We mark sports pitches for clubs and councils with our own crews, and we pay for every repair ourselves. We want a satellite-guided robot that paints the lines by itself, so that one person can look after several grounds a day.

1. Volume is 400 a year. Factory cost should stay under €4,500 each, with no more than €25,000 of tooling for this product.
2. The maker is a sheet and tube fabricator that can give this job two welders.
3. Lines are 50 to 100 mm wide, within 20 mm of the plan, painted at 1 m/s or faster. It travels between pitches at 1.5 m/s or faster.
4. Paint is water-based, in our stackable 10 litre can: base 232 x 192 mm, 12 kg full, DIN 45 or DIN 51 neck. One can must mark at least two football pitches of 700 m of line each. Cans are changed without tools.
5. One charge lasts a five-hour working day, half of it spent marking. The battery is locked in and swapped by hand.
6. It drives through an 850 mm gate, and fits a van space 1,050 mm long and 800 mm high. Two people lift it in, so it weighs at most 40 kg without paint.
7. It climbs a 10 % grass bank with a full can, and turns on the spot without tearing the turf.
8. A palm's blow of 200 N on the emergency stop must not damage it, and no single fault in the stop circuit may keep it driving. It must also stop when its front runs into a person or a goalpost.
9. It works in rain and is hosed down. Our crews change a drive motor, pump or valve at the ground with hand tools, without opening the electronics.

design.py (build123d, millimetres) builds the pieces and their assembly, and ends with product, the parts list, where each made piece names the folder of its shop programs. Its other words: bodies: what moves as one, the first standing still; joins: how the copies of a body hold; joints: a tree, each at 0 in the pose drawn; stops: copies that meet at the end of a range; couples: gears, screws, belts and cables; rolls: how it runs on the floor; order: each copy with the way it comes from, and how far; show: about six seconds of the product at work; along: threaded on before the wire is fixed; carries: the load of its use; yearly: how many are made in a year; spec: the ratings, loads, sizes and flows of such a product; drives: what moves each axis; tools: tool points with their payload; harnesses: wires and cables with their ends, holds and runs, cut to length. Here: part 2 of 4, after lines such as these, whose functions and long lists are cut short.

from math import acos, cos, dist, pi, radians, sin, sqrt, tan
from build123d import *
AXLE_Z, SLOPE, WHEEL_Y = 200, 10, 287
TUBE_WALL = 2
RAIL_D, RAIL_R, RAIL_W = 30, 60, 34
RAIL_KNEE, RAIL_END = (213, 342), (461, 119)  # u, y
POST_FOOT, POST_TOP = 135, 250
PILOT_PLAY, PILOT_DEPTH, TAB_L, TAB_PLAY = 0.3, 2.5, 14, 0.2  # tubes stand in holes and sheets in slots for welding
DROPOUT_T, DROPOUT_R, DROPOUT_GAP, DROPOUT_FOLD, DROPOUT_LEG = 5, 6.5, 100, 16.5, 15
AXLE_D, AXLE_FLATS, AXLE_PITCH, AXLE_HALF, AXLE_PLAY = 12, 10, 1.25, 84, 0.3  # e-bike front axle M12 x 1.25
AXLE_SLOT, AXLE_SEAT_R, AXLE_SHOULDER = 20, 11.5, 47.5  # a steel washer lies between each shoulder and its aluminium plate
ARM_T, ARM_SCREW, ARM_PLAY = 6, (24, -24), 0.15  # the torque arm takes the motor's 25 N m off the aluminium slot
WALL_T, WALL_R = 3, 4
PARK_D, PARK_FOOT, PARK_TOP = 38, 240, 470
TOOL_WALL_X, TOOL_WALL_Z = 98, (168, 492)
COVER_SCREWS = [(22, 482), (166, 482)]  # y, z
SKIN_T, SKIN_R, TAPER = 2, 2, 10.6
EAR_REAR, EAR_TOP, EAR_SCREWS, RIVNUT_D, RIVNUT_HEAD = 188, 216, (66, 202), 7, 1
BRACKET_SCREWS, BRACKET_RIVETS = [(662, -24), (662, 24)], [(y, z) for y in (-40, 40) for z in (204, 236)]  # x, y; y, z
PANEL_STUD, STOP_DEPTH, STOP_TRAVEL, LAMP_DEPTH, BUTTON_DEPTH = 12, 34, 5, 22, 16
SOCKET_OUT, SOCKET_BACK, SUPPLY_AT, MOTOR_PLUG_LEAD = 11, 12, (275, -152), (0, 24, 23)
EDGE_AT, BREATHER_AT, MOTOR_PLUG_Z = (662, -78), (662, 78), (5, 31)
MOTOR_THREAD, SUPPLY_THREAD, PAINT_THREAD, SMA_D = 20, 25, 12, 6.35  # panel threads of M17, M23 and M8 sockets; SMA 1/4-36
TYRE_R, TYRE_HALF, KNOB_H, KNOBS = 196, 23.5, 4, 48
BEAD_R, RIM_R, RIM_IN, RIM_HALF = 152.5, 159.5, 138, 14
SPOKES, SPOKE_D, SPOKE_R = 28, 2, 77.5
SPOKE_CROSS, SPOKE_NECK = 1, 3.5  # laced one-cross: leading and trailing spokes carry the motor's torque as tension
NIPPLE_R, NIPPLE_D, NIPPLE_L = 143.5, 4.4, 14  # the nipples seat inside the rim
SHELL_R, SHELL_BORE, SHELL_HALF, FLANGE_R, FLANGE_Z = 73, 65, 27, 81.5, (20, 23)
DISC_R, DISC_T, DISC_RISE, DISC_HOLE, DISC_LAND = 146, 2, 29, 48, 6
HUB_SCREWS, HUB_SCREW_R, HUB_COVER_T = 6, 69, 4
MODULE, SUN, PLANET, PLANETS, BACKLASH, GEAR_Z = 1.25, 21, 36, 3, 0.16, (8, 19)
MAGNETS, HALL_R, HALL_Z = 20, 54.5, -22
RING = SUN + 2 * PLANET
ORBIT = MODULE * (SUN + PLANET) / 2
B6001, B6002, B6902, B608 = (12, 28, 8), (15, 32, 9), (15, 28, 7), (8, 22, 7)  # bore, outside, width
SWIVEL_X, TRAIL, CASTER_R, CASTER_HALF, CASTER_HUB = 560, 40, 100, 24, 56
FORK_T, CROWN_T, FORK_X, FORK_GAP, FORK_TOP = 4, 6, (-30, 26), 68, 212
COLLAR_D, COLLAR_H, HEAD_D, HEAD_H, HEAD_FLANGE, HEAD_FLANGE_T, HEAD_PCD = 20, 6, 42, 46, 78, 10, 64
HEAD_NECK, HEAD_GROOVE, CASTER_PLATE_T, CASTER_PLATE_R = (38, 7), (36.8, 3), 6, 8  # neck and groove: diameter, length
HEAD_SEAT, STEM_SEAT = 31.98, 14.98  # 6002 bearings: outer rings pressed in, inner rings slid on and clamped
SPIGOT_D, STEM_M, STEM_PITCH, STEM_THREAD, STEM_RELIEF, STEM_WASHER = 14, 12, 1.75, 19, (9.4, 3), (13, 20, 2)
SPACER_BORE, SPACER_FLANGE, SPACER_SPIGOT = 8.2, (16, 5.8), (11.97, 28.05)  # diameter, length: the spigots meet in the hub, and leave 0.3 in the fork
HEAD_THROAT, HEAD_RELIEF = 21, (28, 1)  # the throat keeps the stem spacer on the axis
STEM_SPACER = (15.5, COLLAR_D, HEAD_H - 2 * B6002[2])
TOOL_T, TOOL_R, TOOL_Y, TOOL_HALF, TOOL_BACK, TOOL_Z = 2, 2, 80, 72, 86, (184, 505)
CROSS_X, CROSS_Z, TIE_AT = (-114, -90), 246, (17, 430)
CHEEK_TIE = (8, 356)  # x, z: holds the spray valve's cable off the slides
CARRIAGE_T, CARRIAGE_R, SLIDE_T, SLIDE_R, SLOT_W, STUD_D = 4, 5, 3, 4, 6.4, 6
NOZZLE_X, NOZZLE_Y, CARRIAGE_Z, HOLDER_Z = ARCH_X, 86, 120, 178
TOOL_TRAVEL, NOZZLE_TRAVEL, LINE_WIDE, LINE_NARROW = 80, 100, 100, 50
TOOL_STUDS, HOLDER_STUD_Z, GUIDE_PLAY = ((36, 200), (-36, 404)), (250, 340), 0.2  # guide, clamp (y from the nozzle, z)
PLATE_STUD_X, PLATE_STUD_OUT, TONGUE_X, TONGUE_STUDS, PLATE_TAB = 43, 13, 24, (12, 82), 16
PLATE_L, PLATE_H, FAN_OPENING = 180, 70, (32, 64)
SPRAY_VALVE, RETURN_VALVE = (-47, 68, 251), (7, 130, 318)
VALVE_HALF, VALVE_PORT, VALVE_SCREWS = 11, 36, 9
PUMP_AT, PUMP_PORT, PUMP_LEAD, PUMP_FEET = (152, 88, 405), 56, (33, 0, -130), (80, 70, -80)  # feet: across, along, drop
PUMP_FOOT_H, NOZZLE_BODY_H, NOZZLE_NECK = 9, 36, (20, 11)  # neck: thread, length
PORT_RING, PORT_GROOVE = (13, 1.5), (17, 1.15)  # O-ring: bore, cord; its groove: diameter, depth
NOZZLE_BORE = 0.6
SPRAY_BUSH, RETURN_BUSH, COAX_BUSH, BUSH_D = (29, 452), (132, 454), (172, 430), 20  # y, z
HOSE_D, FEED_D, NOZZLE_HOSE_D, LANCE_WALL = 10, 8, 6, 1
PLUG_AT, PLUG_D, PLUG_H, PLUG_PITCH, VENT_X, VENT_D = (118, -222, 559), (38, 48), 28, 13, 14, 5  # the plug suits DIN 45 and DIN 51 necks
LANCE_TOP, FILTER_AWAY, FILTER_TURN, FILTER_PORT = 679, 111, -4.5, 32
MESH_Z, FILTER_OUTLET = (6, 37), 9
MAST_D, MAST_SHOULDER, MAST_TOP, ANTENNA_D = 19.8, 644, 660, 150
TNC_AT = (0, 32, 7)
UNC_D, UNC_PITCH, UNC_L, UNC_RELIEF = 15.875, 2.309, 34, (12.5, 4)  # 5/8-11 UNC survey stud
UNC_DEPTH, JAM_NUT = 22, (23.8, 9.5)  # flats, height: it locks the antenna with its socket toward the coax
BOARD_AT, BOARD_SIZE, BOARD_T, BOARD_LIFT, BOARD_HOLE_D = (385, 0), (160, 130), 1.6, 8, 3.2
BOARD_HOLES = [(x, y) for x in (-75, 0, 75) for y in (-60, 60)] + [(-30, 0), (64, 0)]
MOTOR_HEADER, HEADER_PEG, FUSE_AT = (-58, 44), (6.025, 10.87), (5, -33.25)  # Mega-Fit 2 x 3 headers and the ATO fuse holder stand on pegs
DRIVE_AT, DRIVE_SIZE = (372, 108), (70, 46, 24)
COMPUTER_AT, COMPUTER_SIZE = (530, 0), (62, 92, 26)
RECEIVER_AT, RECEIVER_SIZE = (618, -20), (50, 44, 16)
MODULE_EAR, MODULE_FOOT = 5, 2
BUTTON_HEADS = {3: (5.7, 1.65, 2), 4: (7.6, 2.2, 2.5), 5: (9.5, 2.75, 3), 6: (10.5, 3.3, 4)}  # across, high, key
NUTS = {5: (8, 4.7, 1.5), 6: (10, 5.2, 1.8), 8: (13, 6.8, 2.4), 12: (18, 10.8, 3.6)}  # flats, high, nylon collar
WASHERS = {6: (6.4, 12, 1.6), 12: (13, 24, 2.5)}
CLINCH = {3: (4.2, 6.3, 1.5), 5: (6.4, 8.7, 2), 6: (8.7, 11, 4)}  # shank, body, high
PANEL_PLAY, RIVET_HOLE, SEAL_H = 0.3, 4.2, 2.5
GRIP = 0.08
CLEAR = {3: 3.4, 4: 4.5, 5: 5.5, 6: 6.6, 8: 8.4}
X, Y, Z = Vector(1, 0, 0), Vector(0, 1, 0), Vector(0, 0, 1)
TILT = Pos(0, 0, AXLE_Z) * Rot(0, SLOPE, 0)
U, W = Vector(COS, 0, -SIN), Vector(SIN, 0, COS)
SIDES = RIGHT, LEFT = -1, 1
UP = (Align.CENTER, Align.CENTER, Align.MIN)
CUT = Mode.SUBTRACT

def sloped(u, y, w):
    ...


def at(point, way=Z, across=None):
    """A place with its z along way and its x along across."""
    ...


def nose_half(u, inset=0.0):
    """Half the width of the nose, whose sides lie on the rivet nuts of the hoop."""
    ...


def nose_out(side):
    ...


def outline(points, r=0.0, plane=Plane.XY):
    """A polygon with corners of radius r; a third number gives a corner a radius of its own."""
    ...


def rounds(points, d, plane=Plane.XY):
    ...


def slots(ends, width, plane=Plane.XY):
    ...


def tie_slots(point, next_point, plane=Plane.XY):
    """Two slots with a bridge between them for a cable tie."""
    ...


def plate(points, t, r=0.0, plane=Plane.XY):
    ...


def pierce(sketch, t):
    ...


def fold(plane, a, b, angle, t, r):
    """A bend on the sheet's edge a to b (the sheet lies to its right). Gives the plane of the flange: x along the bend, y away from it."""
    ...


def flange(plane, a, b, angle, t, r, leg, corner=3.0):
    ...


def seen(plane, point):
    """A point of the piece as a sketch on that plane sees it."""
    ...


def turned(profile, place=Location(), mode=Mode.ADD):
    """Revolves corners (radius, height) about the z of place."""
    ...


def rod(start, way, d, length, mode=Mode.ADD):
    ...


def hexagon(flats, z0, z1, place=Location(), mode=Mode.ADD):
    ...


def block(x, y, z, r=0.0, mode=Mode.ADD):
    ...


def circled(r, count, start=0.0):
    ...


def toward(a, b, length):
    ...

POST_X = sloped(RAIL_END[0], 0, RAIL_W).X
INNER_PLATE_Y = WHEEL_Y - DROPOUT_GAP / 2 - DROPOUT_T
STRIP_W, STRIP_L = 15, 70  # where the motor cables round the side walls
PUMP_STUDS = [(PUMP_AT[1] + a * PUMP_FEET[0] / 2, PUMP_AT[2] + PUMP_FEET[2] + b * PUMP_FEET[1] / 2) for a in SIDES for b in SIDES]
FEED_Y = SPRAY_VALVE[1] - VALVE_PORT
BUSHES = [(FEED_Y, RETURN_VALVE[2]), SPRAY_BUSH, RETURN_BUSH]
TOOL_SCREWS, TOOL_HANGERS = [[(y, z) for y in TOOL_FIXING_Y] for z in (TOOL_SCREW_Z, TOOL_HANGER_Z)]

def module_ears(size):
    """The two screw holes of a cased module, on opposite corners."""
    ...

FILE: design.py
def make_stop_mushroom():
    with BuildPart() as p:
        turned([(0, STOP_TRAVEL - 10), (5.9, STOP_TRAVEL - 10), (5.9, 12), (11, 12), (17.5, 14), (17.5, 19, 2.5), (13, 20), (12.6, 19.4), (12.2, 20.2),
                (8, 21, 20), (0, 21)])
    return p.part


def make_status_lamp():
    with BuildPart() as p:
        turned([(0, -LAMP_DEPTH), (9, -LAMP_DEPTH), (9, -PANEL_STUD), (11, -PANEL_STUD), (11, 0), (12.8, 0), (12.8, 0.8), (10, 2), (8, 2), (8, 1.2), (6.5, 1.2),
                (6.5, 2), (0, 2)])
    return p.part


def make_prime_button():
    with BuildPart() as p:
        turned([(0, -BUTTON_DEPTH), (7, -BUTTON_DEPTH), (7, -10), (8, -10), (8, 0), (11, 0), (10, 5, 1.5), (7.5, 5), (7.5, 7, 1), (0, 7)])
    return p.part


def make_stub_antenna():
    with BuildPart() as p:
        turned([(0, -PANEL_STUD), (6, -PANEL_STUD), (6, 0), (27, 0), (27, 3), (25.5, 4), (24.1, 56), (23.6, 56.4), (24.1, 56.8), (24, 63, 4), (0, 65)])
        for s in SIDES:  # mould seam
            plate([(s * 25, 3.5), (s * 25.9, 3.5), (s * 24.5, 55), (s * 23.6, 55)], 0.6, plane=Plane.YZ.offset(-0.3))
    return p.part


def make_puck_antenna():
    with BuildPart() as p:
        turned([(0, -PANEL_STUD), (6, -PANEL_STUD), (6, 0), (23, 0), (22.5, 15, 1.5), (0, 15)])
    return p.part


def make_gnss_antenna():
    r = ANTENNA_D / 2
    with BuildPart() as p:
        turned([(UNC_D / 2, 0), (19, 0), (21, 14), (62, 20), (r, 28, 2), (r, 33), (0, 33), (0, UNC_DEPTH), (UNC_D / 2, UNC_DEPTH)])  # underside
        rod(TNC_AT, -Y, 10, 15)  # TNC socket
    return p.part


def make_radome():
    r = ANTENNA_D / 2 - 2.5
    with BuildPart() as p:
        with BuildSketch(Plane.XZ):
            with BuildLine():
                Polyline((0, 54), (0, 33), (r, 33), (r - 2, 37))
                TangentArc((0, 54), (r - 2, 37), tangent=(1, 0))
            make_face()
        revolve()
    return p.part


def make_power_board():
    with BuildPart() as p:
        with BuildSketch():
            Rectangle(*BOARD_SIZE)
            with Locations(*BOARD_HOLES):
                Circle(BOARD_HOLE_D / 2, mode=CUT)
        extrude(amount=BOARD_T)
        pierce(rounds([(MOTOR_HEADER[0] - HEADER_PEG[0], a * MOTOR_HEADER[1] + b * HEADER_PEG[1]) for a in SIDES for b in SIDES], 3), BOARD_T)
        pierce(rounds([FUSE_AT], 2.4), BOARD_T)
    return p.part


# Sockets on top of the cased modules: x, y, length along y, width.
DRIVE_SOCKETS = {"power": (0, 0, 9, 16), "data": (24, 0, 10, 6), "hall": (-26, 0, 13, 6)}
COMPUTER_SOCKETS = {"power": (-22, 12, 19, 7), "right": (0, -36, 10, 6), "left": (0, 36, 10, 6), "gnss": (22, -10, 12, 6)}
RECEIVER_SOCKETS = {"data": (-10, 0, 12, 6)}
SOCKET_H, SMA_L, SMA_Y, SMA_Z = 3, 5, 36, 20


def make_module(size, sockets, ports=(), motor_socket=False):
    """A cased electronic unit; ports: (foot, way, diameter, length) of its round sockets."""
    with BuildPart() as p:
        Box(*size, align=UP)
        fillet(p.edges().filter_by(Axis.Z), 3)
        for x, y in module_ears(size):
            block((x - 5, x + 5), (y - MODULE_EAR - 0.5, y + MODULE_EAR + 0.5), (0, MODULE_FOOT))
        pierce(rounds(module_ears(size), CLEAR[3]), MODULE_FOOT)
        for x, y, length, width in sockets.values():
            block((x - width / 2, x + width / 2), (y - length / 2, y + length / 2), (size[2], size[2] + SOCKET_H))
        for port in ports:
            rod(*port)
        if motor_socket:
            block((-size[0] / 2 - SOCKET_H, -size[0] / 2), (-10, 10), (size[2] / 2 - 4.5, size[2] / 2 + 4.5))
    return p.part


def make_motor_drive():
    return make_module(DRIVE_SIZE, DRIVE_SOCKETS, motor_socket=True)


def make_computer():
    return make_module(COMPUTER_SIZE, COMPUTER_SOCKETS, [((-COMPUTER_SIZE[0] / 2, s * SMA_Y, SMA_Z), -X, SMA_D, SMA_L) for s in SIDES])


def make_receiver():
    return make_module(RECEIVER_SIZE, RECEIVER_SOCKETS, [((0, RECEIVER_SIZE[1] / 2, RECEIVER_SIZE[2] / 2), Y, SMA_D, SMA_L)])


# ---------------------------------------------------------------- drive wheels: z along the axle, pointing outward
def make_tyre():
    centre, carcass, bead = TYRE_R - TYRE_HALF, 3, RIM_HALF - 2
    with BuildPart() as p:
        with BuildSketch(Plane.XZ):
            with BuildLine():
                shoulder = sqrt(TYRE_HALF ** 2 - (centre - RIM_R) ** 2)
                for s in SIDES:
                    ThreePointArc((RIM_R, s * shoulder), (centre, s * TYRE_HALF), (TYRE_R - 0.5, s * 5))
                Line((TYRE_R - 0.5, -5), (TYRE_R - 0.5, 5))
                Polyline((RIM_R, shoulder), (RIM_R, bead), (BEAD_R, bead), (BEAD_R, -bead), (RIM_R, -bead), (RIM_R, -shoulder))
            make_face()
            add(tube_section(TYRE_HALF - carcass), mode=CUT)
        revolve()
        with Locations(*[Rot(0, 0, (k + shift) * 360 / KNOBS) * Pos(centre, 0, 0) * Rot(0, 90 - lean, 0) * Pos(0, 0, TYRE_HALF - 1.5)
                         for k in range(KNOBS) for lean, shift in ((0, 0.25), (27, 0.75), (-27, 0.75), (54, 0.25), (-54, 0.25))]):
            Box(8.5, 11.5, KNOB_H + 1.4, align=UP)
    return p.part


def tube_section(r):
    """The room inside tyre and rim, drawn in by what r is short of the tyre's lining."""
    less = TYRE_HALF - 3 - r
    with BuildSketch(mode=Mode.PRIVATE) as s:
        with Locations((TYRE_R - TYRE_HALF, 0)):
            Circle(r)
        Rectangle(2 * (RIM_R + 2.5 + less), 60, mode=CUT)
        with Locations((BEAD_R + less, 0)):
            Rectangle(14, 2 * (RIM_HALF - 5 - less), align=(Align.MIN, Align.CENTER))
    return s.sketch


VALVE_WAY = X.rotate(Axis.Z, 180 / SPOKES)


def make_inner_tube():
    with BuildPart() as p:
        with BuildSketch(Plane.XZ):
            add(tube_section(TYRE_HALF - 3))
            add(tube_section(TYRE_HALF - 4), mode=CUT)
        revolve()
        rod(VALVE_WAY * (BEAD_R + 0.5), -VALVE_WAY, 7.7, 34)  # Schrader valve
        rod(VALVE_WAY * (BEAD_R + 2), -VALVE_WAY, 3, 40, CUT)
    return p.part


OUTSIDE, INSIDE = 1, -1  # the face of its flange that a spoke leaves from
SPOKE_PLACES = {face: [Rot(0, 0, k * 360 / SPOKES) * Rot(180 * (k % 2), 0, 0) for k in range(SPOKES) if k % 4 in holes]
                for face, holes in ((OUTSIDE, (0, 1)), (INSIDE, (2, 3)))}


def spoke_line(face):
    """Head, bend and nipple seat. Outer and inner spokes slant opposite ways, and the two beside the valve slant away from it."""
    hole = Vector(SPOKE_R, 0, sum(FLANGE_Z) / 2).rotate(Axis.Z, -face * SPOKE_CROSS * 720 / SPOKES)
    half = (FLANGE_Z[1] - FLANGE_Z[0]) / 2
    return hole - Z * face * half, hole + Z * face * (half + SPOKE_NECK), X * NIPPLE_R


def make_rim():
    """Each nipple's hole and seat are drilled in line with its spoke."""
    half = [(RIM_IN, 6), (RIM_IN + 3, RIM_HALF), (RIM_R, RIM_HALF), (RIM_R, RIM_HALF - 2), (BEAD_R, RIM_HALF - 2)]
    with BuildPart() as p:
        turned(half + [(r, -z) for r, z in half[::-1]])
        for face, places in SPOKE_PLACES.items():
            _, bend, seat = spoke_line(face)
            for place in places:
                bed = Plane(place * at(seat, seat - bend))
                rod(bed.origin, -bed.z_dir, NIPPLE_D + 0.4, NIPPLE_L, CUT)
                rod(bed.origin, bed.z_dir, 9, 16, CUT)
        rod(VALVE_WAY * (RIM_IN - 1), VALVE_WAY, 8.5, 18, CUT)
    return p.part


def make_spoke(face=OUTSIDE):
    """A J-bend spoke with its nipple; the head lies inside the hub's flange."""
    head, bend, seat = spoke_line(face)
    way = (seat - bend).normalized()
    with BuildPart() as p:
        with BuildLine() as path:
            FilletPolyline(head, bend, seat, radius=1.6)
        with BuildSketch(Plane(head)):
            Circle(SPOKE_D / 2)
        sweep(path=path.wire())
        rod(head, Z * -face, 4, 1.2)
        rod(seat, -way, NIPPLE_D, NIPPLE_L)
        rod(seat, way, 8, 2)
    return p.part


def make_inner_spoke():
    """Laced with its head outside the flange, so that it passes behind the spoke that it crosses."""
    return make_spoke(INSIDE)


def make_hub_shell():
    half = [(SHELL_R, FLANGE_Z[0]), (FLANGE_R, FLANGE_Z[0]), (FLANGE_R, FLANGE_Z[1]), (SHELL_R, FLANGE_Z[1]), (SHELL_R, SHELL_HALF), (SHELL_BORE, SHELL_HALF)]
    with BuildPart() as p:
        turned(half + [(r, -z) for r, z in half[::-1]])
        for s in SIDES:
            extrude(rounds(circled(SPOKE_R, SPOKES // 2, (s < 0) * 360 / SPOKES), SPOKE_D + 0.4), s * SHELL_HALF, mode=CUT)
            extrude(rounds(circled(HUB_SCREW_R, HUB_SCREWS), 4, Plane.XY.offset(s * SHELL_HALF)), -s * 9, mode=CUT)
    return p.part


COVER_BEARING_Z = 25


def make_hub_cover():
    face, seat, lip = SHELL_HALF + HUB_COVER_T, B6002[1] / 2, COVER_BEARING_Z + B6002[2]
    with BuildPart() as p:
        turned([(seat, COVER_BEARING_Z), (20, COVER_BEARING_Z), (22, 29), (SHELL_BORE - 4, 28), (SHELL_BORE - 3, COVER_BEARING_Z),
                (SHELL_BORE - 0.02, COVER_BEARING_Z), (SHELL_BORE - 0.02, SHELL_HALF),
                (SHELL_R, SHELL_HALF), (SHELL_R, face), (SHELL_BORE - 2, face), (24, face + 3), (20, lip + 5), (12, lip + 5), (12, lip), (seat, lip)])
        pierce(rounds(circled(HUB_SCREW_R, HUB_SCREWS), CLEAR[4]), face)
    return p.part


CABLE_EXIT = (13, -43.3)  # radius and place along the axle


def make_motor_axle():
    half, r, collar = AXLE_SHOULDER, B6002[0] / 2, COVER_BEARING_Z + B6002[2]
    with BuildPart() as p:
        turned([(0, -AXLE_HALF), (5, -AXLE_HALF), (AXLE_D / 2, 1 - AXLE_HALF), (AXLE_D / 2, -half), (r + 1, -half), (r + 1, -collar), (r, -collar),
                (r, collar), (r + 1, collar), (r + 1, half), (AXLE_D / 2, half), (AXLE_D / 2, AXLE_HALF - 1), (5, AXLE_HALF), (0, AXLE_HALF)])
        for s in SIDES:
            for z in ((-AXLE_HALF, -half), (half, AXLE_HALF)):
                block(sorted((s * AXLE_FLATS / 2, s * AXLE_D)), (-AXLE_D, AXLE_D), z, mode=CUT)
        rod((0, 0, CABLE_EXIT[1]), X, 8, CABLE_EXIT[0])
        rod((0, 0, CABLE_EXIT[1]), Z, 6, 22, CUT)  # wire way to the stator
        rod((0, 0, -22), X, 4.5, r, CUT)
    return p.part


def make_stator():
    teeth, stack = 18, (-19, -1)
    with BuildPart() as p:
        turned([(B6002[0] / 2, -19), (36, -19), (36, -1), (29, -1), (29, -15), (13, -15), (13, -11), (9.5, -11), (9.5, -9.5), (B6002[0] / 2, -9.5)])
        with BuildSketch(Plane.XY.offset(stack[0])):
            Circle(56)
            Circle(53, mode=CUT)
            with PolarLocations(54.5, teeth, 180 / teeth):
                Rectangle(5, 2.5, mode=CUT)
            with PolarLocations(44.5, teeth):
                Rectangle(19, 6)
        extrude(amount=stack[1] - stack[0])
        with BuildSketch(Plane.XY.offset(stack[0] - 3)):  # coils
            with PolarLocations(44.5, teeth):
                Rectangle(14, 11.5)
        extrude(amount=stack[1] - stack[0] + 6)
        pierce(rounds(circled(21, 6), 10), 20)
    return p.part


def make_hall_board():
    """It lies on the coils; its sensors face the magnets' ends, 120 electrical degrees apart."""
    pitch = 120 / (MAGNETS / 2)
    with BuildPart() as p:
        block((HALL_R - 8.5, HALL_R + 2.5), (-14, 14), (HALL_Z - 1.2, HALL_Z), 1)
        with Locations(Z * HALL_Z), PolarLocations(HALL_R, 3, -pitch, 3 * pitch):
            Box(3, 4, 1.5, align=UP)
    return p.part


def gear(teeth, tip, root, play, start=0.0):
    """Involute outline, 20 degrees; tip and root in modules from the pitch circle, play off each tooth's thickness."""
    pitch = MODULE * teeth / 2
    base = pitch * cos(radians(20))
    involute = lambda r: tan(acos(min(base / r, 1))) - acos(min(base / r, 1))
    half = lambda r: (pi * MODULE / 2 - play) / (2 * pitch) + involute(pitch) - involute(r)
    low, high = pitch - root * MODULE, pitch + tip * MODULE
    foot = max(low, base)
    on = lambda r, side: (r * cos(half(r)), side * r * sin(half(r)))
    with BuildSketch(mode=Mode.PRIVATE) as tooth:
        with BuildLine():
            for side in SIDES:
                ThreePointArc(on(foot, side), on(pitch, side), on(high, side))
            Line(on(high, -1), on(high, 1))
            Polyline(on(foot, -1), on(low - 0.3, -1), on(low - 0.3, 1), on(foot, 1))
        make_face()
    with BuildSketch(mode=Mode.PRIVATE) as s:
        Circle(low)
        with PolarLocations(0, teeth, start * 360 / teeth):
            add(tooth.sketch)
    return s.sketch


ROTOR_BEARING_Z = (-9.5, -2)


def make_rotor():
    """Magnet bell with the sun gear on its hub."""
    seat = B6902[1] / 2
    with BuildPart() as p:
        turned([(seat, ROTOR_BEARING_Z[0]), (17, ROTOR_BEARING_Z[0]), (17, 4), (59.5, 4), (59.5, -20), (63, -20), (63, 6.5), (8, 6.5), (8, 5.5), (12, 5.5),
                (12, 5), (seat, 5)])
        with BuildSketch(Plane.XY.offset(-19)):
            with PolarLocations(58.2, MAGNETS):
                Rectangle(3.2, 15)
        extrude(amount=18)
        extrude(Plane.XY.offset(6.5) * gear(SUN, 1, 1.25, BACKLASH / 2), GEAR_Z[1] - 6.5, dir=Z)
        pierce(rounds([(0, 0)], 16), 30)
        pierce(rounds(circled(38, 6), 22), 7)
    return p.part


def make_planet():
    with BuildPart() as p:
        extrude(gear(PLANET, 1, 1.25, BACKLASH, 0.5), GEAR_Z[1] - GEAR_Z[0], dir=Z)
        pierce(rounds([(0, 0)], B608[1] - 3), 20)
        rod(Z * 2, Z, B608[1], 20, CUT)
    return p.part


def make_ring_gear():
    with BuildPart() as p:
        Cylinder(SHELL_BORE, GEAR_Z[1] - GEAR_Z[0], align=UP)
        pierce(gear(RING, 1.25, 0.9, -BACKLASH / 2, 0.5), 20)
    return p.part


def make_planet_carrier():
    """Keyed to the axle with no freewheel, so the wheel drives and brakes both ways."""
    with BuildPart() as p:
        turned([(B6002[0] / 2, 20), (ORBIT + 10, 20), (ORBIT + 10, 24), (10, 24), (10, COVER_BEARING_Z), (B6002[0] / 2, COVER_BEARING_Z)])
        pierce(rounds(circled(ORBIT + 8, PLANETS, 180 / PLANETS), 44), 30)
        for x, y in circled(ORBIT, PLANETS):
            rod((x, y, 20), -Z, 11, 3)
            rod((x, y, 20), -Z, B608[0], 11)
    return p.part


def disc_face(lift):
    """Corners of the wheel disc's dome, lift above its inner face: crown, foot of the dome, edge."""
    return (0, DISC_RISE + lift), (DISC_R - DISC_LAND + lift * 0.2, lift), (DISC_R, lift)


def make_wheel_disc():
    with BuildPart() as p:
        with BuildSketch(Plane.XZ):
            with BuildLine():
                for crown, foot, edge in (disc_face(0), disc_face(DISC_T)):
                    TangentArc(crown, foot, tangent=(1, 0))
                    Line(foot, edge)
                Line((0, DISC_RISE), (0, DISC_RISE + DISC_T))
                Line((DISC_R, 0), (DISC_R, DISC_T))
            make_face()
        revolve()
        pierce(rounds([(0, 0)], DISC_HOLE), 2 * DISC_RISE)
    return p.part


def make_tab_washer():
    with BuildPart() as p:
        with BuildSketch():
            Circle(AXLE_SEAT_R)
            with BuildSketch(mode=CUT):
                Circle(AXLE_D / 2 + 0.1)
                Rectangle(AXLE_FLATS + 0.1, 20, mode=Mode.INTERSECT)
        extrude(amount=WASHERS[12][2])
        block((-AXLE_FLATS / 2, AXLE_FLATS / 2), (-10, -7), (-4, 0))
    return p.part


# ---------------------------------------------------------------- caster
HEAD_Z = FORK_TOP + COLLAR_H
HEAD_SCREWS = circled(HEAD_PCD / 2, 4, 45)
STEM_TOP = COLLAR_H + HEAD_H - 0.5


def make_caster_plate():
    """It sits over the two posts, and reaches forward to carry the nose."""
    rear, front = (POST_X - SWIVEL_X - 23, RAIL_END[1] + 23), (120, 44)
    shoulder = (rear[0] + 37, rear[1] - 2)
    with BuildPart() as p:
        plate([(*rear, 8), shoulder, front, (front[0], -front[1]), (shoulder[0], -shoulder[1]), (rear[0], -rear[1], 8)], CASTER_PLATE_T)
        for s in SIDES:
            a, b = [(c.X, s * c.Y) for c in (toward(shoulder, front, 60), Vector(front))][::s]
            flange(Plane.XY, a, b, -90, CASTER_PLATE_T, CASTER_PLATE_R, 20)
        pierce(rounds([(0, 0)], HEAD_D + 0.4), CASTER_PLATE_T)
        pierce(rounds(HEAD_SCREWS, CLINCH[6][0]), CASTER_PLATE_T)
        pierce(rounds([(POST_X - SWIVEL_X, s * RAIL_END[1]) for s in SIDES], RAIL_D + PILOT_PLAY), CASTER_PLATE_T)
        pierce(slots([[(x - SWIVEL_X + s * 2, y) for s in SIDES] for x, y in BRACKET_SCREWS], CLEAR[6]), CASTER_PLATE_T)
    return p.part


def make_caster_head():
    r, rim, top, seat, wide = HEAD_D / 2, HEAD_FLANGE / 2, POST_TOP - HEAD_Z, HEAD_SEAT / 2, B6002[2]
    neck, groove, shoulder = HEAD_NECK[0] / 2, HEAD_GROOVE[0] / 2, HEAD_H - HEAD_NECK[1]
    throat, relief, deep = HEAD_THROAT / 2, HEAD_RELIEF[0] / 2, wide + HEAD_RELIEF[1]
    with BuildPart() as p:
        turned([(seat + 0.5, 0), (r - 0.5, 0), (r, 0.5), (r, top - HEAD_FLANGE_T), (rim, top - HEAD_FLANGE_T), (rim, top), (r, top), (r, shoulder - 0.5),
                (r - 0.5, shoulder), (groove, shoulder), (groove, shoulder + HEAD_GROOVE[1]), (neck, shoulder + HEAD_GROOVE[1]),
                (neck, HEAD_H - 1), (neck - 1, HEAD_H),
                (seat + 0.5, HEAD_H), (seat, HEAD_H - 0.5), (seat, HEAD_H - wide), (relief, HEAD_H - wide), (relief, HEAD_H - deep), (throat, HEAD_H - deep),
                (throat, deep), (relief, deep), (relief, wide), (seat, wide), (seat, 0.5)])
        pierce(rounds(HEAD_SCREWS, CLEAR[6]), HEAD_H)
    return p.part


def make_caster_stem():
    r, spigot, neck, crest, top = STEM_SEAT / 2, SPIGOT_D / 2, STEM_RELIEF[0] / 2, STEM_M / 2, STEM_TOP
    with BuildPart() as p:
        turned([(0, -CROWN_T), (spigot - 0.5, -CROWN_T), (spigot, 0.5 - CROWN_T), (spigot, 0), (COLLAR_D / 2, 0), (COLLAR_D / 2, COLLAR_H), (r, COLLAR_H),
                (r, top - 0.5), (r - 0.5, top),
                (neck, top), (neck, top + STEM_RELIEF[1]), (crest, top + STEM_RELIEF[1]), (crest, top + STEM_THREAD - 1.2), (crest - 1.2, top + STEM_THREAD),
                (0, top + STEM_THREAD)])
    return p.part

def make_fork_crown():
    with BuildPart() as p:
        block(FORK_X, (-FORK_GAP / 2, FORK_GAP / 2), (0, CROWN_T))
        pierce(rounds([(0, 0)], SPIGOT_D + 0.3), CROWN_T)
    return p.part


def make_fork_leg():
    """In x, z from the top of the crown."""
    (rear, front), drop = FORK_X, FORK_TOP - CASTER_R
    with BuildPart() as p:
        plate([(rear, -2), (front, -2), (front, -26, 10), (11 - TRAIL, -drop - 15, 12), (-17 - TRAIL, -drop - 15, 12), (rear, -26, 10)], FORK_T)
        pierce(rounds([(-TRAIL, -drop)], CLEAR[8]), FORK_T)
    return p.part


def make_caster_rim():
    seat, end = (B6001[1] - GRIP) / 2, CASTER_HUB / 2
    half = [(seat - 2, end - B6001[2]), (seat, end - B6001[2]), (seat, end), (19, end), (21, 3), (48, 3), (50, 18), (60, 18), (60, 15), (53, 15)]
    with BuildPart() as p:
        turned(half + [(r, -z) for r, z in half[::-1]])
        pierce(rounds(circled(33, 5), 18), 4)
    return p.part


def make_caster_tyre():
    with BuildPart() as p:
        turned([(53, -15), (60.5, -15), (66, -CASTER_HALF, 8), (CASTER_R, -CASTER_HALF, 22), (CASTER_R, CASTER_HALF, 22), (66, CASTER_HALF, 8),
                (60.5, 15), (53, 15),
                (53, 11), (63, 11), (68, CASTER_HALF - 4, 4), (CASTER_R - 5, CASTER_HALF - 4, 18), (CASTER_R - 5, 4 - CASTER_HALF, 18),
                (68, 4 - CASTER_HALF, 4), (63, -11), (53, -11)])
    return p.part


def make_sleeve(bore, outside, length):
    with BuildPart() as p:
        Cylinder(outside / 2, length, align=UP)
        Hole(bore / 2)
    return p.part


def make_wheel_spacer():
    """Its spigot centres it in the bearing, so the wheel goes into the fork as one."""
    bore, r, spigot, back, long = SPACER_BORE / 2, SPACER_FLANGE[0] / 2, SPACER_SPIGOT[0] / 2, -SPACER_FLANGE[1], SPACER_SPIGOT[1]
    with BuildPart() as p:
        turned([(bore, back), (r - 1, back), (r, back + 1), (r, 0), (spigot, 0), (spigot, long - 0.5), (spigot - 0.5, long), (bore + 0.3, long), (bore, long - 0.3)])
    return p.part


def make_stem_spacer():
    return make_sleeve(*STEM_SPACER)


def make_dust_cap():
    """Its bead snaps into the head's groove; it passes the plate's hole, so the whole caster comes out from below."""
    r, bead, catch = HEAD_NECK[0] / 2, HEAD_GROOVE[0] / 2 + 0.1, HEAD_GROOVE[1] - HEAD_NECK[1]
    with BuildPart() as p:
        turned([(r, catch), (bead, catch), (r, catch - 2.5), (r + 1.5, catch - 2.5), (r + 1.5, 2), (15, 22, 3), (0, 22), (0, 20.5), (14, 20.5, 2), (r - 2, 2),
                (r - 2, 0), (r, 0)])
    return p.part


# ---------------------------------------------------------------- spray tool
CARRIAGE_X = TOOL_BACK - CARRIAGE_T
HOLDER_X = CARRIAGE_X - SLIDE_T
PLATE_TRAVEL = (LINE_WIDE - LINE_NARROW) / 2
PLATE_STUD_Y = LINE_WIDE / 2 + PLATE_STUD_OUT
SLOT_END = (SLOT_W - STUD_D) / 2  # a stud meets the slot's end this far past the end's centre
SHELF_Z = SPRAY_VALVE[2] - VALVE_HALF - TOOL_T
RETURN_SCREWS = [(RETURN_VALVE[0] + s * VALVE_SCREWS, RETURN_VALVE[2]) for s in SIDES]
SPRAY_SCREWS = [(SPRAY_VALVE[0] + s * VALVE_SCREWS, SPRAY_VALVE[1]) for s in SIDES]


def make_tool_cheek(side):
    foot, top = TOOL_Z
    with BuildPart() as p:
        plate([(TOOL_BACK, foot), (-92, foot, 5), (CROSS_X[0], 208, 5), (CROSS_X[0], CROSS_Z + 3, 2), (CROSS_X[1], CROSS_Z + 3), (8, 453, 6), (50, 453, 5),
               (TOOL_BACK - 12, 474, 5), (TOOL_BACK - 12, top), (TOOL_BACK, top, 3)], TOOL_T)
        pierce(outline([(-62, 194), (50, 194, 9), (50, 252), (-62, 212)], 3), TOOL_T)
        pierce(outline([(-10, 378), (11, 424), (48, 424), (48, 388)], 3), TOOL_T)
        if side == RIGHT:
            pierce(outline([(-66, 222), (52, 264), (52, 364), (-28, 290)], 3), TOOL_T)
            pierce(tie_slots(CHEEK_TIE, Vector(CHEEK_TIE) + (1, 1)), TOOL_T)
        else:
            pierce(outline([(-72, 254), (52, 264), (52, 300), (-50, 300)], 3), TOOL_T)
            pierce(outline([(-34, 334), (52, 334), (52, 372), (-19, 364)], 3), TOOL_T)
            pierce(rounds(RETURN_SCREWS, CLEAR[4]), TOOL_T)
    return p.part


def make_tool_back():
    """In y, z. Its top edge is folded back as a grip."""
    near, far, foot, top = TOOL_Y - TOOL_HALF - TOOL_T, TOOL_Y + TOOL_HALF + TOOL_T, TOOL_Z[0], TOOL_Z[1] - TOOL_R
    with BuildPart() as p:
        block((near, far), (foot, top), (0, TOOL_T))
        flange(Plane.XY, (near, top), (far, top), -90, TOOL_T, TOOL_R, 10, 2)
        pierce(rounds(TOOL_SCREWS + TOOL_HANGERS, CLEAR[5]), TOOL_T)
        pierce(rounds(COVER_SCREWS[:1], 12), TOOL_T)  # the pump cover's screw comes out through it
        pierce(rounds([(NOZZLE_Y + y, z) for y, z in TOOL_STUDS], STUD_D), TOOL_T)
        pierce(rounds(BUSHES, BUSH_D + 1), TOOL_T)
    return p.part


def make_tool_crossbar():
    rear, front = CROSS_X[0] + TOOL_T + TOOL_R, CROSS_X[1]
    with BuildPart() as p:
        block((rear, front), (-TOOL_HALF, TOOL_HALF), (0, TOOL_T))
        flange(Plane.XY, (rear, -TOOL_HALF), (rear, TOOL_HALF), -90, TOOL_T, TOOL_R, 12, 0)
        for y, long in ((-54, 22), (-10, 22), (26, 8)):
            block((rear + 5, rear + 15), (y - long / 2, y + long / 2), (0, TOOL_T), 1, CUT)
        for y in (-58, -14):
            block((front - 6, front), (y - 1, y + 1), (0, TOOL_T), mode=CUT)
    return p.part


def make_tool_tie():
    with BuildPart() as p:
        Box(12, 2 * TOOL_HALF, SLIDE_T, align=UP)
    return p.part


def make_valve_shelf():
    with BuildPart() as p:
        Box(32, 2 * TOOL_HALF, TOOL_T, align=UP)
        pierce(rounds([(x - SPRAY_VALVE[0], y - TOOL_Y) for x, y in SPRAY_SCREWS], CLEAR[4]), TOOL_T)
    return p.part


def slide_slot(y, studs, travel, foot):
    reach = travel / 2 - SLOT_END
    return slots([((y, min(studs) - reach - foot), (y, max(studs) + reach - foot))], SLOT_W)


def make_tool_carriage():
    """Upright leg in y, z from the underside of the foot, guided at opposite corners; the foot carries the width plates."""
    (guide_y, guide_top), (clamp_y, top) = [(y, z + TOOL_TRAVEL / 2 + 11 - CARRIAGE_Z) for y, z in TOOL_STUDS]
    bend, spine, far, clamp_foot = CARRIAGE_T + CARRIAGE_R, 20, guide_y + 10, top - TOOL_TRAVEL - 22
    with BuildPart() as p:
        plate([(-spine, bend), (far, bend), (far, guide_top, 5), (spine, guide_top + 26, 5), (spine, clamp_foot + 10, 5), (clamp_y + 10, top, 5),
               (clamp_y - 10, top, 5), (clamp_y - 10, clamp_foot, 5), (-spine, clamp_foot - 26, 5)], CARRIAGE_T)
        for y, z in TOOL_STUDS:
            pierce(slide_slot(y, [z], TOOL_TRAVEL, CARRIAGE_Z), CARRIAGE_T)
        pierce(rounds([(0, z - CARRIAGE_Z) for z in HOLDER_STUD_Z], STUD_D), CARRIAGE_T)
        foot = fold(Plane.XY, (far, bend), (-spine, bend), -90, CARRIAGE_T, CARRIAGE_R)
        on_foot = lambda x, y: seen(foot, (y, 0, NOZZLE_X + x - CARRIAGE_X))
        wide, long, fan = PLATE_STUD_Y + 9, PLATE_STUD_X + 10, (FAN_OPENING[1] - FAN_OPENING[0]) / 2
        plate([(0, 0), (*on_foot(long, far), 4), (*on_foot(long, wide), 5), (*on_foot(-long, wide), 5),
               (*on_foot(-long, -wide), 5), (*on_foot(long, -wide), 5), (*on_foot(long, -spine), 4), (far + spine, 0)], CARRIAGE_T, plane=foot)
        pierce(slots([(on_foot(0, -fan), on_foot(0, fan))], FAN_OPENING[0], foot), CARRIAGE_T)
        ways = [(a * PLATE_STUD_X, PLATE_STUD_Y, PLATE_STUD_Y) for a in SIDES] + [(-TONGUE_X, *[LINE_WIDE / 2 - y for y in TONGUE_STUDS])]
        pierce(slots([(on_foot(s * x, s * (outer - SLOT_END)), on_foot(s * x, s * (inner - PLATE_TRAVEL + SLOT_END)))
                      for x, outer, inner in ways for s in SIDES], SLOT_W, foot), CARRIAGE_T)
    return p.part


def make_nozzle_rail():
    """Its top is folded back as a grip, which lifts the rail or, with the rail clamped, the whole carriage."""
    bend, half, top = SLIDE_T + SLIDE_R, 16, max(HOLDER_STUD_Z) + NOZZLE_TRAVEL / 2 - HOLDER_Z + 13
    with BuildPart() as p:
        block((-half, half), (bend, top), (0, SLIDE_T))
        pierce(slide_slot(0, HOLDER_STUD_Z, NOZZLE_TRAVEL, HOLDER_Z), SLIDE_T)
        flange(Plane.XY, (-half, top), (half, top), -90, SLIDE_T, SLIDE_R, 18, 8)
        foot = flange(Plane.XY, (half, bend), (-half, bend), -90, SLIDE_T, SLIDE_R, HOLDER_X - SLIDE_R - NOZZLE_X + half, 8)
        pierce(rounds([seen(foot, (0, 0, NOZZLE_X - HOLDER_X))], NOZZLE_NECK[0] + PANEL_PLAY, foot), SLIDE_T)
    return p.part


def make_width_plate():
    """In x, z from its top. Two studs on its tongue run in one slot and keep it parallel; it is clamped at both tabs, and its ends ride over the grass."""
    top, half, neck = -TOOL_T - TOOL_R, PLATE_L / 2, PLATE_STUD_X + PLATE_TAB / 2
    with BuildPart() as p:
        plate([(-neck, top), (neck, top), (neck, top - 10, 3), (half, -26, 8), (half, 24 - PLATE_H, 10), (half - 34, -PLATE_H, 30),
               (34 - half, -PLATE_H, 30), (-half, 24 - PLATE_H, 10), (-half, -26, 8), (-neck, top - 10, 3)], TOOL_T)
        for x, way, studs in ((-PLATE_STUD_X, 1, [PLATE_STUD_OUT]), (PLATE_STUD_X, 1, [PLATE_STUD_OUT]), (TONGUE_X, -1, TONGUE_STUDS)):
            lip = flange(Plane.XY, (x - PLATE_TAB / 2, top), (x + PLATE_TAB / 2, top), way * 90, TOOL_T, TOOL_R, max(studs) + 6)
            pierce(rounds([seen(lip, (x, 0, way * out)) for out in studs], STUD_D, lip), TOOL_T)
    return p.part


# ---------------------------------------------------------------- paint circuit
G14, G14_PITCH = 13.157, 1.337  # G1/4
SOCKET_DEPTH, ELBOW_LEG, LANCE_LEG, LINK_LEG = 12, 22, 36, 27


def push_fit(start, way, d, length):
    """The sleeve and release ring of a push fitting for tube of diameter d."""
    r = d * 0.95
    turned([(0, 0), (r - 2, 0), (r - 2, length - 14), (r, length - 13), (r, length - 4), (r - 2.5, length - 3), (r - 2.5, length - 1.5), (r - 1, length - 1.5),
            (r - 1, length), (0, length)], at(start, way))


def push_bore(start, way, d, length):
    rod(Vector(start) - way * 1.5, way, d - 3.5, length, CUT)
    rod(Vector(start) + way * length, -way, d, SOCKET_DEPTH, CUT)


def elbow(corner, stem, reach, way, d, length=ELBOW_LEG):
    """A push-in elbow whose stem runs from its corner into the body."""
    rod(Vector(corner) - stem * 7.5, stem, 1.9 * d - 2.5, reach + 7.5)
    push_fit(corner, way, d, length)


def make_pump_head():
    with BuildPart() as p:
        turned([(0, -14), (42, -14), (42, -6), (36, -4), (32, 14, 5), (16, 16), (14, 20), (0, 20)])
        for s, d in ((RIGHT, FEED_D), (LEFT, HOSE_D)):
            elbow(Y * s * PUMP_PORT, Y * -s, 30, Z * s, d)
        for s, d in ((RIGHT, FEED_D), (LEFT, HOSE_D)):
            push_bore(Y * s * PUMP_PORT, Z * s, d, ELBOW_LEG)
        rod(Y * -(PUMP_PORT + 3), Y, 7, 2 * PUMP_PORT + 6, CUT)  # the way through valve plate and chambers
        for x, y in circled(38.5, 6):
            rod((x, y, -6), Z, 6, 4)
    return p.part


def make_pump_motor():
    wall, (across, along, drop) = TOOL_WALL_X + WALL_T - PUMP_AT[0], PUMP_FEET
    feet = [(y - PUMP_AT[1], z - PUMP_AT[2]) for y, z in PUMP_STUDS]
    with BuildPart() as p:
        turned([(0, -14), (42, -14), (42, -20), (33, -26), (33, -42), (31, -42), (31, -146, 5), (10, -146), (9, -151), (0, -151)])
        rod(PUMP_LEAD, -X, 9, 4)
        block((wall + 5, wall + 7), (-across / 2 - 8, across / 2 + 8), (drop - along / 2 - 9, drop + along / 2 + 9))
        block((wall + 7, -26), (-14, 14), (drop - 26, drop + 26))
        extrude(rounds(feet, 14, Plane.YZ.offset(wall)), PUMP_FOOT_H)  # rubber feet
        extrude(rounds(feet, CLEAR[5], Plane.YZ.offset(wall)), PUMP_FOOT_H, mode=CUT)
    return p.part


COIL_TOP = 62
SPRAY_LEAD, RETURN_LEAD = (-10, 12, COIL_TOP + 8), (-10, 10, COIL_TOP + 8)
RETURN_PORTS = Vector(35, -11, 0), Vector(35, 11, 0)


def make_solenoid_valve(in_line):
    """The spray valve has its ports in line; the return valve has both on its front face."""
    with BuildPart() as p:
        block((-16, 16), (-22, 22), (-VALVE_HALF, VALVE_HALF), 2)
        rod(Z * VALVE_HALF, Z, 20, 3)
        block((-16, 16), (-19, 19), (VALVE_HALF + 3, COIL_TOP), 5)
        if in_line:
            rod(SPRAY_LEAD, -Z, 8, 8)
            for s, d in ((RIGHT, FEED_D), (LEFT, NOZZLE_HOSE_D)):
                elbow(Y * s * VALVE_PORT, Y * -s, 16, Z, d)
            for s, d in ((RIGHT, FEED_D), (LEFT, NOZZLE_HOSE_D)):
                push_bore(Y * s * VALVE_PORT, Z, d, ELBOW_LEG)
            rod(Y * -(VALVE_PORT + 2), Y, 5, 2 * VALVE_PORT + 4, CUT)
            extrude(rounds([(s * VALVE_SCREWS, 0) for s in SIDES], 4, Plane.XY.offset(-VALVE_HALF)), 10, mode=CUT)
        else:
            rod(RETURN_LEAD, -Z, 8, 8)
            for corner, way, d in zip(RETURN_PORTS, (-Y, Z), (FEED_D, HOSE_D)):
                elbow(corner, -X, 20, way, d)
            for corner, way, d in zip(RETURN_PORTS, (-Y, Z), (FEED_D, HOSE_D)):
                push_bore(corner, way, d, ELBOW_LEG)
                rod(corner + X * 2, -X, 5, 38, CUT)
            rod((0, -14, 0), Y, 6, 28, CUT)
            extrude(rounds([(s * VALVE_SCREWS, 0) for s in SIDES], 4, Plane.XZ.offset(-22)), 10, mode=CUT)
        rod(Z * COIL_TOP, -Z, 10, COIL_TOP - VALVE_HALF, CUT)
    return p.part


def make_valve_core():
    """Guide tube with the plunger in it, and the nut that holds the coil."""
    with BuildPart() as p:
        rod(Z * VALVE_HALF, Z, 10, COIL_TOP - VALVE_HALF)
        hexagon(13, COIL_TOP, COIL_TOP + 4)
        rod(Z * COIL_TOP, Z, 8, 7)
    return p.part


def make_tee():
    with BuildPart() as p:
        Box(12, 13, 13)
        for way in (X, -X, Y):
            push_fit((0, 0, 0), way, FEED_D, ELBOW_LEG)
        rod(X * -ELBOW_LEG, X, 5.5, 2 * ELBOW_LEG, CUT)
        rod((0, 0, 0), Y, 5, ELBOW_LEG, CUT)
        for way in (X, -X, Y):
            rod(way * ELBOW_LEG, -way, FEED_D, SOCKET_DEPTH, CUT)
    return p.part


def make_valve_connector():
    """Its collar seats on the port's face and holds the O-ring."""
    with BuildPart() as p:
        hexagon(16, 3, 8)
        push_fit((0, 0, 0), Z, NOZZLE_HOSE_D, ELBOW_LEG)
        rod((0, 0, 0), Z, NOZZLE_NECK[0], 3)
        rod((0, 0, 0), Z, *PORT_GROOVE, CUT)
        rod(Z * 3, -Z, G14, 11)
        push_bore((0, 0, 0), Z, NOZZLE_HOSE_D, ELBOW_LEG)
        rod(Z * 10, -Z, 4, 22, CUT)
    return p.part


def make_port_ring():
    with BuildPart() as p:
        Torus(sum(PORT_RING) / 2, PORT_RING[1] / 2)
    return p.part


def make_pressure_valve():
    """A bulkhead body: its neck passes the rail and takes a lock nut, so no paint joint lies on the sheet."""
    port = Z * NOZZLE_NECK[1]
    with BuildPart() as p:
        hexagon(24, -8, 0)
        rod((0, 0, 0), Z, *NOZZLE_NECK)
        turned([(0, -8), (9, -8), (9, -26), (8, -26), (8, -NOZZLE_BODY_H), (0, -NOZZLE_BODY_H)])
        rod(port, -Z, G14, 10, CUT)
        rod(port, -Z, 5, NOZZLE_BODY_H, CUT)
        rod(Z * -NOZZLE_BODY_H, Z, 10, 16, CUT)
    return p.part


def make_nozzle():
    """Flat fan tip with its strainer, on the 15 mm agricultural flange."""
    r = NOZZLE_BORE / 2
    with BuildPart() as p:
        turned([(3.5, 14), (4.5, 14), (4.5, 0), (7.5, 0), (7.5, -3), (6, -3), (5.5, -12, 2), (r, -12), (r, -9), (3.5, -6)])
        block((-r - 0.1, r + 0.1), (-7, 7), (-12, -10.5), mode=CUT)
    return p.part


def make_nozzle_cap():
    with BuildPart() as p:
        hexagon(21, -6, 8)
        rod(Z * 8, -Z, 16, 11, CUT)
        rod(Z * 8, -Z, 12.4, 14, CUT)
    return p.part


LANCE_AT = Vector(PLUG_AT[0], PLUG_AT[1] + PLUG_PITCH / 2, 0)
STRAINER_H = 40
LANCE_FOOT = PARK_FOOT + STRAINER_H - SOCKET_DEPTH
LANCE_L = LANCE_TOP - LANCE_LEG + SOCKET_DEPTH - LANCE_FOOT
PLUG_HOLES = [((0, PLUG_PITCH / 2), HOSE_D - 0.4), ((0, -PLUG_PITCH / 2), HOSE_D - 0.4), ((VENT_X, 0), VENT_D - 0.2)]
SUCTION_TURN = Pos(LANCE_AT + Z * LANCE_TOP) * Rot(0, 0, FILTER_TURN)
FILTER_WAY = Y.rotate(Axis.Z, FILTER_TURN)


def make_lance():
    return make_sleeve(HOSE_D - 2 * LANCE_WALL, HOSE_D, LANCE_L)


def make_can_plug():
    small, large = PLUG_D[0] / 2, PLUG_D[1] / 2
    with BuildPart() as p:
        turned([(0, 0), (small, 0, 1), (small + 1, 8), (small + 2.5, 9), (small + 3, 15), (large - 0.5, 16), (large, PLUG_H), (0, PLUG_H)])
        for place, d in PLUG_HOLES:
            pierce(rounds([place], d), PLUG_H)
    return p.part


def make_strainer():
    bore = (HOSE_D - GRIP) / 2
    with BuildPart() as p:
        turned([(0, 0), (7.5, 0), (7.5, 24), (9, 25), (9, 34), (7, STRAINER_H), (bore, STRAINER_H), (bore, STRAINER_H - SOCKET_DEPTH),
                (4, STRAINER_H - SOCKET_DEPTH), (6, 22), (6, 2), (0, 2)])
        with Locations(Z * 12), PolarLocations(7, 8):
            Box(4, 2, 16, mode=CUT)
    return p.part


def make_lance_elbow():
    legs = (-Z, LANCE_LEG), (Y, LINK_LEG)
    with BuildPart() as p:
        Sphere(8.2)
        for way, leg in legs:
            push_fit((0, 0, 0), way, HOSE_D, leg)
        turned([(0, -13), (9.5, -13), (10.5, -14), (10.5, -20), (9.5, -21), (0, -21)])
        for way, leg in legs:
            push_bore((0, 0, 0), way, HOSE_D - GRIP, leg)
    return p.part


def make_filter_body():
    """The inlet rises inside the mesh, and the outlet leaves the room round it."""
    with BuildPart() as p:
        turned([(0, -12), (13, -12, 4), (14, 14), (12, 14), (12, 22), (0, 22)])
        for way in (-Y, Y):
            push_fit((0, 0, 0), way, HOSE_D, FILTER_PORT)
        push_bore((0, 0, 0), -Y, HOSE_D, FILTER_PORT)
        push_bore(Y * FILTER_OUTLET, Y, HOSE_D, FILTER_PORT - FILTER_OUTLET)
        rod(Z * 22, -Z, 10, 30, CUT)
        rod(Z * 22, -Z, 19, 22 - MESH_Z[0], CUT)
        block((-3.5, 3.5), (FILTER_OUTLET - 1.2, FILTER_OUTLET + 2.2), (0, MESH_Z[0] + 6), 1, CUT)
    return p.part


def make_filter_mesh():
    foot, top = MESH_Z
    with BuildPart() as p:
        turned([(7, foot), (7.6, foot), (7.6, top), (7, top)])
        with Locations(Z * (foot + top) / 2), PolarLocations(7.3, 12):
            Box(2, 1.6, top - foot - 6, mode=CUT)
    return p.part


def make_filter_cap():
    with BuildPart() as p:
        turned([(12, 14), (15.5, 14), (15.5, 20), (14.5, 21), (13.5, 40, 4), (0, 40), (0, 37), (10, 37), (10, 22), (12, 22)])
        with Locations(Z * 15), PolarLocations(14.6, 14):
            Box(3, 2, 20, align=UP)
    return p.part


def make_hose(d, start, way_out, points, end, way_in, lead=(SOCKET_DEPTH, SOCKET_DEPTH)):
    """Hose from one mouth to the next through points; lead is how far each end reaches in."""
    start, end = Vector(start), Vector(end)
    with BuildPart() as p:
        for r, past, mode in ((d / 2, 0, Mode.ADD), (d / 2 - 1.25, 1, CUT)):
            first = start - way_out * (lead[0] + past)
            with BuildLine() as path:
                Line(first, start)
                Spline(start, *points, end, tangents=(way_out, way_in), tangent_scalars=(1, 1))
                Line(end, end + way_in * (lead[1] + past))
            sweep(rounds([(0, 0)], 2 * r, Plane(first, z_dir=way_out)), path.wire(), mode=mode)
    return p.part


TEE_AT = Vector(RETURN_VALVE[0] + RETURN_PORTS[0].X, FEED_Y, RETURN_VALVE[2])
LINK_L = FILTER_AWAY - FILTER_PORT - LINK_LEG + 2 * SOCKET_DEPTH
BRANCH_L = RETURN_VALVE[1] + RETURN_PORTS[0].Y - FEED_Y - 2 * (ELBOW_LEG - SOCKET_DEPTH)


def make_suction_hose():
    loop = [(149, -32, 674), (214, 9, 650), (264, 17, 624), (310, 3, 589), (331, -25, 557), (317, -58, 541), (283, -85, 533), (237, -99, 530), (196, -93, 524),
            (156, -60, 508), (132, -28, 492), (122, 0, 483), (128, 60, 481), (146, 116, 468)]
    return make_hose(HOSE_D, LANCE_AT + Z * LANCE_TOP + FILTER_WAY * (FILTER_AWAY + FILTER_PORT), FILTER_WAY, loop,
                     Vector(PUMP_AT) + (0, PUMP_PORT, ELBOW_LEG), -Z)


def make_return_hose():
    arc = [(107, -226, 628), (92, -220, 656), (69, -205, 681), (35, -176, 704), (4, -140, 710), (-27, -102, 708), (-54, -64, 697), (-62, -26, 671),
           (-45, 22, 626), (-4, 68, 546), (33, 108, 446), (42, 134, 378)]
    return make_hose(HOSE_D, Vector(PLUG_AT) + (0, -PLUG_PITCH / 2, PLUG_H), Z, arc, Vector(RETURN_VALVE) + RETURN_PORTS[1] + Z * ELBOW_LEG, -Z,
                     (190, SOCKET_DEPTH))


def make_pressure_hose():
    return make_hose(FEED_D, Vector(PUMP_AT) - (0, PUMP_PORT, ELBOW_LEG), -Z, [(140, FEED_Y, 338), (104, FEED_Y, TEE_AT.Z + 1)], TEE_AT + X * ELBOW_LEG, -X)


def make_feed_hose():
    return make_hose(FEED_D, TEE_AT - X * ELBOW_LEG, -X, [(-30, FEED_Y, 307)], Vector(SPRAY_VALVE) + (0, -VALVE_PORT, ELBOW_LEG), -Z)


# ---------------------------------------------------------------- standard parts
def make_button_screw(d, length):
    across, high, key = BUTTON_HEADS[d]
    with BuildPart() as p:
        turned([(0, -length), (d * 0.38, -length), (d / 2, d * 0.12 - length), (d / 2, 0), (across / 2, 0), (across / 2, high * 0.15),
                (across * 0.45, high * 0.4), (across * 0.2, high), (0, high)])
        hexagon(key, high * 0.35, high, mode=CUT)
    return p.part


def make_axle_bolt():
    with BuildPart() as p:
        rod((0, 0, 0), -Z, 8, 90)
        chamfer(p.edges().sort_by(Axis.Z)[0], 0.8)
        Cylinder(6.5, 8, align=UP)
        hexagon(6, 3.6, 8, mode=CUT)
    return p.part


def make_nut(d):
    """With a nylon locking collar."""
    flats, high, collar = NUTS[d]
    with BuildPart() as p:
        hexagon(flats, 0, high)
        turned([(0, high), (flats * 0.47, high), (flats * 0.4, high + collar), (0, high + collar)])
        Hole(d / 2)
    return p.part


def make_panel_nut(d, high=4):
    with BuildPart() as p:
        hexagon(round(d + high), 0, high)
        Hole(d / 2)
    return p.part


def make_jam_nut():
    with BuildPart() as p:
        hexagon(JAM_NUT[0], 0, JAM_NUT[1])
        Hole(UNC_D / 2)
    return p.part


def make_wing_nut():
    with BuildPart() as p:
        Cone(6, 4.8, 7.8, align=UP)
        for s in SIDES:
            plate([(s * 4.5, 2.8), (s * 5.5, 2.8), (s * 11.5, 7.2), (s * 15, 13.8), (s * 10.2, 15.6), (s * 4.5, 7.8)], 2.4, plane=Plane.XZ.offset(-1.2))
        Hole(STUD_D / 2)
    return p.part


def make_clinch_nut(d):
    shank, across, high = CLINCH[d]
    with BuildPart() as p:
        turned([(d / 2, -0.9), (shank / 2, -0.9), (shank / 2, 0), (across / 2, 0), (across / 2, high), (d / 2, high)])
    return p.part


def make_stud(d, length):
    with BuildPart() as p:
        Cylinder(d / 2, length, align=UP)
        chamfer(p.edges().sort_by(Axis.Z)[-1], 0.6)
        Cylinder((d + GRIP) / 2, 1.9, align=UP)  # the flush head's clinching ribs
    return p.part


def make_rivet_nut():
    with BuildPart() as p:
        turned([(2.5, -11), (RIVNUT_D / 2, -11), (RIVNUT_D / 2, 0), (5, 0), (5, RIVNUT_HEAD), (2.5, RIVNUT_HEAD)])
    return p.part


def make_rivet(grip):
    with BuildPart() as p:
        turned([(0, -grip - 2.4), (2.6, -grip - 2.4, 2), (3.5, -grip), (2, -grip), (2, 0), (3.5, 0), (2.6, 2.4, 2), (0, 2.4)])
    return p.part


def make_panel_socket(d):
    """Fitted from inside, where its flange and O-ring bear; z = 0 is the panel's outer face."""
    with BuildPart() as p:
        turned([(0, -SOCKET_BACK), (d / 2, -SOCKET_BACK), (d / 2, SOCKET_OUT - 0.5), (d / 2 - 0.5, SOCKET_OUT), (0, SOCKET_OUT)])
        hexagon(round(d + 3), -SKIN_T - 3, -SKIN_T)
    return p.part


def make_motor_plug():
    """Angled and moulded on the motor's cable, with a coupling nut."""
    mouth, back = MOTOR_PLUG_Z
    with BuildPart() as p:
        turned([(MOTOR_THREAD / 2, mouth), (12.5, mouth), (12.5, 15, 1.5), (9, 15), (9, back, 1.5), (0, back), (0, SOCKET_OUT), (MOTOR_THREAD / 2, SOCKET_OUT)])
        rod(MOTOR_PLUG_LEAD, -Y, 12, 22)
    return p.part


def make_snap_bush():
    r, long = BUSH_D / 2, TOOL_WALL_X + WALL_T - TOOL_BACK - 0.3
    with BuildPart() as p:
        turned([(r - 2, -long), (r - 0.5, -long), (r, 1 - long), (r, -WALL_T - 3), (r + 0.5, -WALL_T - 0.1), (r, -WALL_T - 0.1), (r, 0), (r + 2, 0), (r + 2, 2),
                (r - 2, 2, 1.5)])
    return p.part


def make_grommet_strip():
    """A channel that sits over a sheet's edge at x = 0."""
    half = WALL_T / 2
    with BuildPart() as p:
        plate([(-3.5, half), (-3.5, half + 1.2), (1.5, half + 1.2, 2), (1.5, -half - 1.2, 2), (-3.5, -half - 1.2), (-3.5, -half), (0, -half), (0, half)], STRIP_L)
    return p.part


def make_tube_plug(d):
    r, ribs = d / 2, (d + GRIP) / 2 - TUBE_WALL
    with BuildPart() as p:
        turned([(0, 0), (ribs - 1.5, 0), (ribs - 1.5, -10), (ribs - 0.6, -10), (ribs, -9), (ribs, 0), (r, 0), (r, 2.5, 2), (0, 3)])
    return p.part


def make_inner_ring(size):
    bore, outside, wide = size
    return make_sleeve(bore, bore + 0.32 * (outside - bore), wide)


def make_outer_ring(size):
    bore, outside, wide = size
    return make_sleeve(bore + 0.32 * (outside - bore) + 0.1, outside, wide)


# ---------------------------------------------------------------- places
def on_slope(u, y, w, down=False):
    return TILT * Pos(u, y, w) * Rot(180 * down, 0, 0)


def side_on(y, x=0.0, z=0.0):
    """For sheet drawn in x, z: its thickness runs from y toward the right."""
    return at((x, y, z), -Y, X)


def end_on(x, y=0.0, z=0.0):
    """For sheet drawn in y, z: its thickness runs from x toward the nose."""
    return at((x, y, z), X, Y)


def on_nose(side, u, w, inset=0.0):
    return at(sloped(u, side * nose_half(u), w) - nose_out(side) * inset, nose_out(side) * (-1 if inset else 1), W)


WHEELS = [at((0, s * WHEEL_Y, AXLE_Z), Y * s, X) for s in SIDES]
HUB_ENDS = [wheel * Rot(turn, 0, 0) for wheel in WHEELS for turn in (0, 180)]
PLANET_PLACES = [wheel * Rot(0, 0, k * 360 / PLANETS) * Pos(ORBIT, 0, GEAR_Z[0]) for wheel in WHEELS for k in range(PLANETS)]
OUTER_ENDS = [at((0, s * (WHEEL_Y + DROPOUT_GAP / 2 + DROPOUT_T), AXLE_Z), Y * s, X * -s) for s in SIDES]
INNER_ENDS = [at((0, s * (INNER_PLATE_Y - ARM_T), AXLE_Z), Y * -s, X) for s in SIDES]
CASTER_AXLE = at((SWIVEL_X - TRAIL, 0, CASTER_R), Y, X)
HUB_BEARINGS = [end * Pos(0, 0, COVER_BEARING_Z) for end in HUB_ENDS]
ROTOR_BEARINGS = [wheel * Pos(0, 0, z) for wheel in WHEELS for z in ROTOR_BEARING_Z]
PLANET_BEARINGS = [place * Pos(0, 0, 2) for place in PLANET_PLACES]
SWIVEL_BEARINGS = [Pos(SWIVEL_X, 0, z) for z in (HEAD_Z, HEAD_Z + HEAD_H - B6002[2])]
CASTER_BEARINGS = [CASTER_AXLE * Pos(0, 0, z) for z in (-CASTER_HUB / 2, CASTER_HUB / 2 - B6001[2])]
PLATES = [at((NOZZLE_X, NOZZLE_Y + s * LINE_WIDE / 2, CARRIAGE_Z), Y * s, X * -s) for s in SIDES]
# Tool and nozzle each have a guide stud, whose lock nut is set with play, and a clamp stud. CLAMPS are the faces under the washers: tool, nozzle, two to a plate.
GUIDE_STUDS, CLAMP_STUDS = [[at((TOOL_BACK + TOOL_T, NOZZLE_Y + y, z), -X, Z), at((TOOL_BACK, NOZZLE_Y, holder), -X, Z)]
                            for (y, z), holder in zip(TOOL_STUDS, HOLDER_STUD_Z)]
CLAMP_STUDS += [Pos(NOZZLE_X + a * PLATE_STUD_X, NOZZLE_Y + s * PLATE_STUD_Y, CARRIAGE_Z - TOOL_T) for s in SIDES for a in SIDES]
TONGUE_PLACES = [Pos(NOZZLE_X - s * TONGUE_X, NOZZLE_Y + s * (LINE_WIDE / 2 - y), CARRIAGE_Z - TOOL_T) for s in SIDES for y in TONGUE_STUDS]
